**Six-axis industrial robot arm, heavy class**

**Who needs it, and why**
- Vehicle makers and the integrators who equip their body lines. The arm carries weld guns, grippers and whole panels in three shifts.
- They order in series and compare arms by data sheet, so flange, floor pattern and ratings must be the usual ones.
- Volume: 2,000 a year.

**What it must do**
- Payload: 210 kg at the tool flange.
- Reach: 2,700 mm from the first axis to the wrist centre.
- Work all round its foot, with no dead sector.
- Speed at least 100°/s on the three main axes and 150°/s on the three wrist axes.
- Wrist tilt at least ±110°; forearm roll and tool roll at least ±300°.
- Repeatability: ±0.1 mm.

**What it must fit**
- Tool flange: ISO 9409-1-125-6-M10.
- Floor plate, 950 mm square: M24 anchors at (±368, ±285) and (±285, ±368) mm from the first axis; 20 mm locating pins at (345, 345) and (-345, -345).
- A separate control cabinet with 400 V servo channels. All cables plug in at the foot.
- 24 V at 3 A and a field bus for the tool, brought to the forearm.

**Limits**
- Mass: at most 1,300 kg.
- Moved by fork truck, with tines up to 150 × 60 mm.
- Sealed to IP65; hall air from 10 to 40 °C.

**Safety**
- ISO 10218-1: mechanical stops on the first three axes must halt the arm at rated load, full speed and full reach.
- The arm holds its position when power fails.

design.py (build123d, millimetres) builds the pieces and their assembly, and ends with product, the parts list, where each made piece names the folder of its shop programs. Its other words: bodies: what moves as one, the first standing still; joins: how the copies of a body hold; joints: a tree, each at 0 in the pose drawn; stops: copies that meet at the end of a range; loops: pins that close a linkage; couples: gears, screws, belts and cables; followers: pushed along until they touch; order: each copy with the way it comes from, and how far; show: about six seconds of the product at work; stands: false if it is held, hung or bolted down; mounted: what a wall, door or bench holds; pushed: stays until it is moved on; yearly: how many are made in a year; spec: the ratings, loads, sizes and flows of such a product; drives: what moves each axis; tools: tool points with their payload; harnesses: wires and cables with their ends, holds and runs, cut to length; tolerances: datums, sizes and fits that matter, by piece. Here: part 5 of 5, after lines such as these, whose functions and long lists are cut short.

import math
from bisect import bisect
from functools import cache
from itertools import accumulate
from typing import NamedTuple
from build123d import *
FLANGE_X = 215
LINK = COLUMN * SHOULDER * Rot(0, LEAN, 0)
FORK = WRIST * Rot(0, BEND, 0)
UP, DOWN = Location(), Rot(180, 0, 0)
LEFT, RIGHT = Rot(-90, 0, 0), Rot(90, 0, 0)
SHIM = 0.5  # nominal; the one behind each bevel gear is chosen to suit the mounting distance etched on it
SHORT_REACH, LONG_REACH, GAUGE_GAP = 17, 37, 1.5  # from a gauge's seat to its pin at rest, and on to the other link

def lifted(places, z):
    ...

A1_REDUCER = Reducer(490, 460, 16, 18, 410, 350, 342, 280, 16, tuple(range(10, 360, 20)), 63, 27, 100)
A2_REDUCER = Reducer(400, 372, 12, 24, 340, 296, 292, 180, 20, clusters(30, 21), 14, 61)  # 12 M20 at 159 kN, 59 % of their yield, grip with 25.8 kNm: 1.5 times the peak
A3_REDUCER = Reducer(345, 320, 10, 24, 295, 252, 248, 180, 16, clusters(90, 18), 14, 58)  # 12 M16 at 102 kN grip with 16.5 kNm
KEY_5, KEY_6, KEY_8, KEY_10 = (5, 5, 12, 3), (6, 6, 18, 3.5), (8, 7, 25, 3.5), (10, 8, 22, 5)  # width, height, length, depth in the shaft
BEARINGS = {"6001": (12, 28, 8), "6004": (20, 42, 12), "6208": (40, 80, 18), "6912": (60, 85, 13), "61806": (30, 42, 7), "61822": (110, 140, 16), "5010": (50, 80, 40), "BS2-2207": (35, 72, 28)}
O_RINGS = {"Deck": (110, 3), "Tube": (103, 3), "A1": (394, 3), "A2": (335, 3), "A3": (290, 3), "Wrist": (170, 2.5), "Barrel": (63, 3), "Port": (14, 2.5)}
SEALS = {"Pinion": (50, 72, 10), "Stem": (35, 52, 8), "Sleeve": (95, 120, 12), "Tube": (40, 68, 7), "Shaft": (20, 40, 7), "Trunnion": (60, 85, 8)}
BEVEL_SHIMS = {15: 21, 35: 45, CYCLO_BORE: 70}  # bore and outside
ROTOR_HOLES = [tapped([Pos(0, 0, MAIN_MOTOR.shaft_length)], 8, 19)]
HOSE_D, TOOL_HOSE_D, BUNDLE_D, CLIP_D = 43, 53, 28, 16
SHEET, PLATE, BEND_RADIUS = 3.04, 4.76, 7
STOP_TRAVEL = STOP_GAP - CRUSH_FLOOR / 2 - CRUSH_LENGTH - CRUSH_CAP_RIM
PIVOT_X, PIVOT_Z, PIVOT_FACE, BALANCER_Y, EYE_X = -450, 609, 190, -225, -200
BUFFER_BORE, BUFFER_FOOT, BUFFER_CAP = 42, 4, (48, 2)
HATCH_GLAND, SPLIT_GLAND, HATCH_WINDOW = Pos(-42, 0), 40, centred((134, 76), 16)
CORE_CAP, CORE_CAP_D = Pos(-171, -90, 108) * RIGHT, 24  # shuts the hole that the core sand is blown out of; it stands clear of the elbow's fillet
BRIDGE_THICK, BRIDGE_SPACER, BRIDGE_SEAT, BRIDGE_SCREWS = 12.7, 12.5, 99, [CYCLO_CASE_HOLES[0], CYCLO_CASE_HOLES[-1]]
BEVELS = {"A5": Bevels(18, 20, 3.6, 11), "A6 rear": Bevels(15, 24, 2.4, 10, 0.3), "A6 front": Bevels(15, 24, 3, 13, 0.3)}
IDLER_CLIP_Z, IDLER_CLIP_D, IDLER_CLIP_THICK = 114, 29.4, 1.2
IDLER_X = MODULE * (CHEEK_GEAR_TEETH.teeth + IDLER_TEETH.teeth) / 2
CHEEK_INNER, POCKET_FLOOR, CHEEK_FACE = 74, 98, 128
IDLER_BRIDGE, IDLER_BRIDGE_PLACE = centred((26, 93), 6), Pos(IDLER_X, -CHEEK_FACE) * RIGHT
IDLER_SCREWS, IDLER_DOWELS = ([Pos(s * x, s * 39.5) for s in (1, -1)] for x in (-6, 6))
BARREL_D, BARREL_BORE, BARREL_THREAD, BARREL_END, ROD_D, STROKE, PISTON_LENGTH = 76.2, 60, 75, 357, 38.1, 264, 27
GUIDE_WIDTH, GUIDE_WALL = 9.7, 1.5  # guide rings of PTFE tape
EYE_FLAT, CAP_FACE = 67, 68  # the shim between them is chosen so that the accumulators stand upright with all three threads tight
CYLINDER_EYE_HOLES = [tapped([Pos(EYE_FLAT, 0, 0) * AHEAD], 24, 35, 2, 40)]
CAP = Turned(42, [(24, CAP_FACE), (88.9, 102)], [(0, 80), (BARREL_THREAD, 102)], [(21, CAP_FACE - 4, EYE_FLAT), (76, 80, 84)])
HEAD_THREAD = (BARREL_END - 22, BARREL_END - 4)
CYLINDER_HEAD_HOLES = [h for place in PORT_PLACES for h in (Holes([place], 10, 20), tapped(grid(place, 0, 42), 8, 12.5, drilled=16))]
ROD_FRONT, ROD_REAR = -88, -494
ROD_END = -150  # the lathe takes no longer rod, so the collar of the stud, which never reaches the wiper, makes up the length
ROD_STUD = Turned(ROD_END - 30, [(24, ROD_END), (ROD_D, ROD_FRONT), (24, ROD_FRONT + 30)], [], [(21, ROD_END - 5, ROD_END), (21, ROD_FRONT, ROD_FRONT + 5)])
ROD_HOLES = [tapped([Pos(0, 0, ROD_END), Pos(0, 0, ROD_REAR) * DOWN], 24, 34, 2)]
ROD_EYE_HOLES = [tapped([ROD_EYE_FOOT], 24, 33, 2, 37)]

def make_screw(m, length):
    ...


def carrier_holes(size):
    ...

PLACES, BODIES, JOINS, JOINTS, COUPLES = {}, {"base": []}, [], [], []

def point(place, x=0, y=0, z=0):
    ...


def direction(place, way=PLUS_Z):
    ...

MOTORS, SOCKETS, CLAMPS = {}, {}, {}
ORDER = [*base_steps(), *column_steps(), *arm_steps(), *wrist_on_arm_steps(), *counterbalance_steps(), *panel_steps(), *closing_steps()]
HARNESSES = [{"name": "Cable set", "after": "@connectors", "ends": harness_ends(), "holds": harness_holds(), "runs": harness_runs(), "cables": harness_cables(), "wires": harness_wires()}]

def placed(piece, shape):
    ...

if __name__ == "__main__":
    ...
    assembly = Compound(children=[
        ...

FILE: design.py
        *placed("Screw M8x20", make_screw(8, 20)),  # Screw M8x20
        *placed("Screw M8x25", make_screw(8, 25)),  # Screw M8x25
        *placed("Screw M8x40", make_screw(8, 40)),  # Screw M8x40
        *placed("Screw M8x60", make_screw(8, 60)),  # Screw M8x60
        *placed("Screw M8x65", make_screw(8, 65)),  # Screw M8x65
        *placed("Screw M8x70", make_screw(8, 70)),  # Screw M8x70
        *placed("Screw M8x130", make_screw(8, 130)),  # Screw M8x130
        *placed("Screw M10x40", make_screw(10, 40)),  # Screw M10x40
        *placed("Screw M10x50", make_screw(10, 50)),  # Screw M10x50
        *placed("Screw M10x60", make_screw(10, 60)),  # Screw M10x60
        *placed("Screw M10x65", make_screw(10, 65)),  # Screw M10x65
        *placed("Screw M10x180", make_screw(10, 180)),  # Screw M10x180
        *placed("Screw M12x35", make_screw(12, 35)),  # Screw M12x35
        *placed("Screw M12x45", make_screw(12, 45)),  # Screw M12x45
        *placed("Screw M16x55", make_screw(16, 55)),  # Screw M16x55
        *placed("Screw M16x60", make_screw(16, 60)),  # Screw M16x60
        *placed("Screw M16x110", make_screw(16, 110)),  # Screw M16x110
        *placed("Screw M16x130", make_screw(16, 130)),  # Screw M16x130
        *placed("Screw M20x60", make_screw(20, 60)),  # Screw M20x60
    ])

# ================================================================ product
ORANGE, BLACK = "#e2620f paint", "#1d1e20 paint"
IRON, CAST_ALUMINIUM, GEAR_STEEL, TOUGH_STEEL = "ductile iron", "aluminium A356", "case-hardening steel 16MnCr5", "alloy steel 42CrMo4"
PAINTED_OVER = ("Screw M10x40", "Screw M16x55", "Screw M16x110", "Screw M16x130")  # the heads round A3 and under the A1 ring
MADE = {
    (IRON, BLACK): ["Base"],
    (IRON, ORANGE): ["Column", "Link arm", "Forearm", "Wrist neck", "Stop lug"],
    (CAST_ALUMINIUM, ORANGE): ["Bearing block", "Wrist housing", "Wrist fork", "Oval cover", "Drum cover"],
    (CAST_ALUMINIUM, BLACK): ["Converter box"],
    (GEAR_STEEL, "steel"): ["Short pinion", "Long pinion", "A4 pinion shaft", "A5 pinion shaft", "A4 wheel", "A5 wheel", "Cheek gear", "Idler"],
    (TOUGH_STEEL, "steel"): ["A5 tube", "Centre shaft", "Cross shaft", "Idler pin", "Trunnion", "Bearing cartridge", "Stop rod"],
    (TOUGH_STEEL, "blackened steel"): ["Tool flange", "Rear pin", "Coupling", "Long coupling", "Crush cap"],
    (TOUGH_STEEL, ORANGE): ["Eye pin"],
    (TOUGH_STEEL, BLACK): ["Cylinder cap"],
    ("steel C45", "steel"): ["Bearing spacer", "Piston", "Centre tube", "Steady sleeve", "Eye spacer"],
    ("steel C45", BLACK): ["Cylinder eye", "Cylinder head", "Port block", "Retainer", "Gauge block"],
    ("structural steel S355", BLACK): ["Barrel", "Trailing stop", "Connector panel", "Cable tray", "Hose bracket", "Shelf", "Tower lid", "Rod eye"],
    ("structural steel S355", "steel"): ["Drive tube", "Shaft end", "Bearing retainer", "Idler bridge"],
    ("structural steel S355", ORANGE): ["Gauge bridge", "Shaft steady"],
    ("structural steel S355", "zinc steel"): ["Pressure ring"],
    ("mild steel S235", BLACK): ["Crush sleeve", "Shoulder buffer", "Elbow buffer"],
    ("hardened shaft steel", "chrome"): ["Piston rod"],
    (TOUGH_STEEL, "chrome"): ["Rod stud"],
    ("aluminium 5052-H32", BLACK): ["Box lid"],
    ("aluminium 5052-H32", ORANGE): ["Hatch cover"],
    ("acetal (POM)", "black plastic"): ["Cable sleeve"],
    ("PA6-GF30", "black plastic"): ["Collar half"],
    ("rubber NBR", "black rubber"): ["Box gasket", "Hatch gasket", "Oval gasket", "Drum gasket"],
    ("FR4", "green plastic"): ["Converter board"],
}


def threads(holes):
    return [{"male": False, "d": h.thread, "pitch": h.pitch, "from": point(p), "to": point(p, z=-h.thread_depth)} for h in holes if h.thread for p in h.places]


def axial_thread(d, pitch, z0, z1, male=True):
    return [{"male": male, "d": d, "pitch": pitch, "from": [0, 0, z0], "to": [0, 0, z1]}]


THREADS = {
    "Piston": axial_thread(24, 2, ROD_REAR + 5, ROD_REAR + 30), "Piston rod": threads(ROD_HOLES),
    "Rod stud": axial_thread(24, 2, ROD_STUD.start, ROD_END - 5) + axial_thread(24, 2, ROD_FRONT + 5, ROD_FRONT + 30),
    "Cylinder eye": threads(CYLINDER_EYE_HOLES), "Rod eye": threads(ROD_EYE_HOLES),
    "Cylinder cap": axial_thread(24, 2, CAP.start, CAP_FACE - 4) + axial_thread(BARREL_THREAD, 1.5, 84, 102, False),
    "Barrel": axial_thread(BARREL_THREAD, 1.5, 80, 100) + axial_thread(BARREL_THREAD, 1.5, BARREL_END - 20, BARREL_END),
    "Cylinder head": axial_thread(BARREL_THREAD, 1.5, *HEAD_THREAD, False) + threads(CYLINDER_HEAD_HOLES),
}


def bought(name, finish="steel", grams=None, material="steel", **more):
    return {"bought": name, "finish": finish, "material": material, **({"grams": grams} if grams else {}), **more}


def all_pieces():
    pieces = {name: {"folder": name.lower().replace(" ", "_"), "material": material, "finish": finish, **({"threads": THREADS[name]} if name in THREADS else {})}
              for (material, finish), names in MADE.items() for name in names}
    for kind, name, grams in (("Main", "AC servomotor 400 V 5 kW, 24 Nm at 2000 rpm, 5400 rpm by field weakening, with 24 V brake, resolver and thermistor", (13500, 3600, 1200, 5500)),
                              ("Wrist", "AC servomotor 400 V 2 kW, 9.5 Nm at 2000 rpm, 7200 rpm by field weakening, with 24 V brake, resolver and thermistor", (5700, 1500, 600, 2000))):
        for part, g in zip(("stator", "brake", "resolver", "rotor", "power socket", "signal socket"), (*grams, 120, 80)):
            pieces[f"{kind} motor {part}"] = bought(name, BLACK if part in ("stator", "brake", "resolver") else "steel", g)
    pieces["Main motor rotor"]["threads"] = threads(ROTOR_HOLES)
    for axis, size, name in (("A1", A1_REDUCER, "hollow two-stage cycloidal reducer 5000 Nm with main bearings, centre gear and zeroing notch"),
                             ("A2", A2_REDUCER, "two-stage cycloidal reducer 7000 Nm with main bearings"), ("A3", A3_REDUCER, "two-stage cycloidal reducer 5000 Nm with main bearings")):
        for part in ("reducer case", "reducer carrier", "main bearing", "crank", "disc", *(["centre gear"] if size.bore else [])):
            pieces[f"{axis} {part}"] = bought(name, ORANGE if part == "reducer case" else "steel")
        pieces[f"{axis} reducer carrier"]["threads"] = threads(carrier_holes(size))
        pieces[f"{axis} reducer seal"] = bought(name, "black rubber", material="rubber FKM")
    for part in ("case", "carrier", "input", "disc"):
        pieces[f"Wrist reducer {part}"] = bought("hollow cycloidal reducer 59:1 1400 Nm with output bearing and seal", ORANGE if part == "case" else "steel")
    for name, pair in BEVELS.items():
        for part in ("pinion", "wheel"):
            pieces[f"{name} bevel {part}"] = bought(f"bevel gear set {pair.pinion}:{pair.wheel} m{pair.module}, straight teeth, case-hardened and lapped")
    for size, (bore, outside, width) in BEARINGS.items():
        kind = {"5010": "sealed roller bearing", "BS2-2207": "sealed spherical roller bearing"}.get(size, "sealed ball bearing")
        play = ", radial play C3" if "ball" in kind else ""  # the pressed rings take up the normal play
        for side in ("inner", "outer"):
            pieces[f"Bearing {size} {side}"] = bought(f"{kind} {size} {bore}x{outside}x{width}{play}")
    for kind, (bore, outside, width) in SEALS.items():
        pieces[f"{kind} seal"] = bought(f"shaft lip seal DIN 3760 {bore}x{outside}x{width} FKM", "black rubber", material="rubber FKM")
    for width, high, length, _ in (KEY_5, KEY_6, KEY_8, KEY_10):
        pieces[f"Key {width}"] = bought(f"parallel key DIN 6885 A {width}x{high}x{length}")
    pieces |= {name: {"bought": name.replace("Screw", "ISO4762"), "finish": ORANGE if name in PAINTED_OVER else "blackened steel"} for name in PLACES if name.startswith("Screw")}
    pieces |= {name: {"bought": name.replace("Nut", "ISO4032")} for name in PLACES if name.startswith("Nut")}
    rubber = {"finish": "black rubber", "material": "rubber NBR"}
    return pieces | {
        "Set screw": {"bought": "ISO4026 M5x5"}, "Collar screw": {"bought": "ISO7380 M5x10", "finish": "blackened steel"},
        "Dowel 10": {"bought": "ISO2338 10x24"}, "Dowel 6": {"bought": "ISO2338 6x16"}, "Long dowel 6": {"bought": "ISO2338 6x40"}, "Washer M6": bought("large washer ISO 7093, 6.4x18x1.6"),
        "Gland M12": bought("EMC cable gland M12x1.5 IP68, nickel-plated brass, with a contact spring for the screen", "nickel", material="brass C360", threads=axial_thread(12, 1.5, 0, -8)),
        "Split gland": bought("split cable gland M40x1.5 IP65 for two leads with their plugs on", "black plastic", material="PA6", threads=axial_thread(SPLIT_GLAND, 1.5, 0, -8)),
        **{f"{name} O ring": {"bought": f"ORING {bore}x{cord}", **rubber} for name, (bore, cord) in O_RINGS.items()},
        "Bonded seal M6": bought("bonded sealing washer 6.7x11x1"), "Bonded seal M8": bought("bonded sealing washer 8.7x14x1"),
        "Washer M8": {"bought": "ISO7089 M8"}, "Shim ring": bought("shim ring DIN 988 37x47x1"), "Idler shim": bought(f"precision shim ring 12x16x{IDLER_CLIP_THICK}"),
        **{f"Circlip {d}": bought(f"circlip {norm} {d}x{thick}", "blackened steel", material="spring steel", flexible=True)
           for norm, d, thick in (("DIN 471", 12, 1), ("DIN 471", 20, 1.2), ("DIN 472", 28, IDLER_CLIP_THICK), ("DIN 472", 42, 1.75))},
        "Drain plug": bought("taper plug DIN 906 M12x1.5, precoated with sealant", threads=axial_thread(12, 1.5, 0, -10)),
        "Core cap": bought(f"rubber push-in cap for a hole of {CORE_CAP_D}", **rubber),
        "Needle bearing": bought("drawn cup needle bearing HK1712 17x23x12"),
        "Buffer cap": bought(f"rubber push-in cap for a hole of {BUFFER_BORE}", **rubber), "Thread lock screw": {"bought": "ISO7380 M10x16", "finish": "blackened steel"},
        "Stop bush": bought("wrapped PTFE-lined bush ISO 3547 25x28x30", "brass", material="phosphor bronze"),
        "Centre seal": bought("sealing ring G 17x23x3", **rubber), "Bridge spacer": bought(f"spacer sleeve 8.4x12x{BRIDGE_SPACER}"),
        **{f"Bevel shim {bore}": bought(f"shim ring DIN 988 {bore}x{outside}x{SHIM}") for bore, outside in BEVEL_SHIMS.items()},
        "Eye shim": bought("hardened shim ring 24x35x1"), "Wiper": bought("rod wiper 38.1x46x5 NBR", **rubber),
        **{f"{part} guide ring": bought(f"guide tape {GUIDE_WIDTH}x{GUIDE_WALL} for a diameter of {size}, bronze-filled PTFE", "brown plastic", material="PTFE", flexible=True)
           for part, size in (("Piston", BARREL_BORE), ("Rod", ROD_D))},
        "Breather": bought("sintered bronze breather filter M5", "brass", material="sintered bronze", threads=axial_thread(5, 0.8, 0, -5)),
        "Piston seal": bought("hydraulic piston seal 60x52x8 NBR 400 bar", **rubber), "Rod seal": bought("hydraulic rod seal 38.1x46x8 NBR 400 bar", **rubber),
        "Oil plug": bought("magnetic oil plug DIN 908 M12x1.5 with sealing ring", threads=axial_thread(12, 1.5, 0, -10)),
        **{name: bought(f"zeroing gauge cartridge M8x1 with cap, pin {reach} long", threads=axial_thread(8, 1, 0, -6))
           for name, reach in (("Zeroing gauge", LONG_REACH), ("Short zeroing gauge", SHORT_REACH))},
        "Accumulator": bought("diaphragm accumulator 0.95 l 330 bar M20x1.5 with sealing ring, nitrogen 160 bar", BLACK, 5200, threads=axial_thread(20, 1.5, 0, -14)),
        "Pressure gauge": bought("pressure gauge 63 mm 400 bar M12x1.5 with sealing ring", grams=150, threads=axial_thread(12, 1.5, 0, -11)),
        "Filling valve": bought("filling valve with rupture disc 320 bar M12x1.5 with sealing ring", threads=axial_thread(12, 1.5, 0, -11)),
        "Hose clamp": bought("hinged clamp for corrugated hose NW32", "black plastic", material="PA6"),
        "Tool hose clamp": bought("hinged clamp for corrugated hose NW40", "black plastic", material="PA6"),
        "Cable clamp": bought("hinged cable clamp with cable star", "black plastic", material="PA6"),
        "P clip": bought(f"rubber-lined cable clip DIN 3016 {CLIP_D}x15", "black rubber"),
        "Power socket": bought("heavy-duty socket size 24 B, six crimp modules 500 V 40 A, with potted back shell, IP65", "dark grey paint", 650),
        "Panel socket": bought("M23 panel socket 17-pole, M25x1.5, with potted back shell, IP67", grams=110, threads=axial_thread(25, 1.5, 0, -18)),
        "Gland nut": bought("lock nut M40x1.5", threads=axial_thread(SPLIT_GLAND, 1.5, 0, 4.5, False)),
        "Socket nut": bought("lock nut M25x1.5", threads=axial_thread(25, 1.5, 0, 5, False)),
    }


def drive(axis, rated, peak, speed, **more):
    return {"joint": axis, "by": MOTORS[axis], "rated": rated, "peak": peak, "speed": speed, "brake": True, **more}


def located(places, zone=0.02):
    """A position tolerance on the holes at those places."""
    return {"features": [{"at": point(p, z=-2), "position": zone} for p in places]}


STROKE_ENDS = next(joint["range"] for joint in JOINTS if joint["name"] == "rod stroke")
product = {
    "name": "Six-axis industrial robot, 210 kg, 2700 mm",
    "yearly": 2000,
    "pieces": all_pieces(),
    "bodies": BODIES,
    "joins": JOINS,  # screws are of grade 12.9 and go in with threadlocker, the wrist's bolted metal faces with flange sealant; neither is listed
    # The ranges are the controller's; the stops of A1, A2, A3 and A5 lie 1 to 2 degrees beyond them.
    "joints": sorted(JOINTS, key=lambda joint: joint["name"] not in MOTORS),
    # A4 also winds the trains of A5 and A6, and A5 that of A6, which the controller makes up for; each is coupled to its own axis only
    "couples": COUPLES,
    "loops": [{"between": ["rod", "link arm"], "at": point(LINK, EYE_X, BALANCER_Y), "axis": direction(LINK * LEFT)}],
    "followers": [{"joint": "trailing stop", "between": [f"Crush cap-{k}", "Stop lug-1"], "pushed": True} for k in (1, 2)],
    "stops": [{"joint": "trailing stop", "at": -STOP_TRAVEL, "between": ["Crush cap-2", "Base-1"]},
              {"joint": "trailing stop", "at": STOP_TRAVEL, "between": ["Crush cap-1", "Base-1"]},
              {"joint": "rod stroke", "at": STROKE_ENDS[0], "between": ["Piston-1", "Cylinder cap-1"]},
              {"joint": "rod stroke", "at": STROKE_ENDS[1], "between": ["Piston-1", "Cylinder head-1"]}],
    # Ratios 260, 262, 250, 213, 241 and 151; each rating is the lesser of the reducer's and of the motor's at 85 % (wrist 75 %) efficiency.
    "drives": [drive("A1", 5000, 12500, 123), drive("A2", 5350, 16700, 115), drive("A3", 5000, 12500, 112),
               drive("A4", 1400, 3500, 179), drive("A5", 1400, 3500, 172, **{"with": "A4"}), drive("A6", 1070, 3400, 219, **{"with": "A5"})],
    "tools": [{"on": "Tool flange-1", "at": point(FORK, FLANGE_X), "payload_kg": 210}],
    # The idler's bridge is tight on its pin and slides onto two dowels, so bridge and fork each have these three holes reamed to close positions.
    "tolerances": {"Idler bridge": located(lifted([UP, *IDLER_DOWELS], PLATE)),
                   "Wrist fork": located([Pos(IDLER_X, -POCKET_FLOOR) * RIGHT, *(IDLER_BRIDGE_PLACE * p for p in IDLER_DOWELS)])},
    "harnesses": HARNESSES,
    "order": ORDER,
    "show": [
        {"move": {"A1": -35, "A2": 52, "A3": -8, "A5": 34}, "seconds": 1.4},
        {"move": {"A2": 25, "A3": -22, "A5": 75, "A6": 90}, "seconds": 0.9},
        {"move": {"A1": 60, "A2": 58, "A3": -70, "A4": 170, "A5": -55, "A6": -120}, "seconds": 2},
        {"move": {"A1": 0, "A2": 0, "A3": 0, "A4": 0, "A5": 0, "A6": 0}, "seconds": 1.7},
    ],
    "stands": False,
    "mounted": ["Base-1"],
    "spec": {"grams": 1070000, "ip": 65, "mates": [["Tool flange-1", "PCD 125"]], "loads": [{"in": "Barrel-1", "bar": 330}]},
}
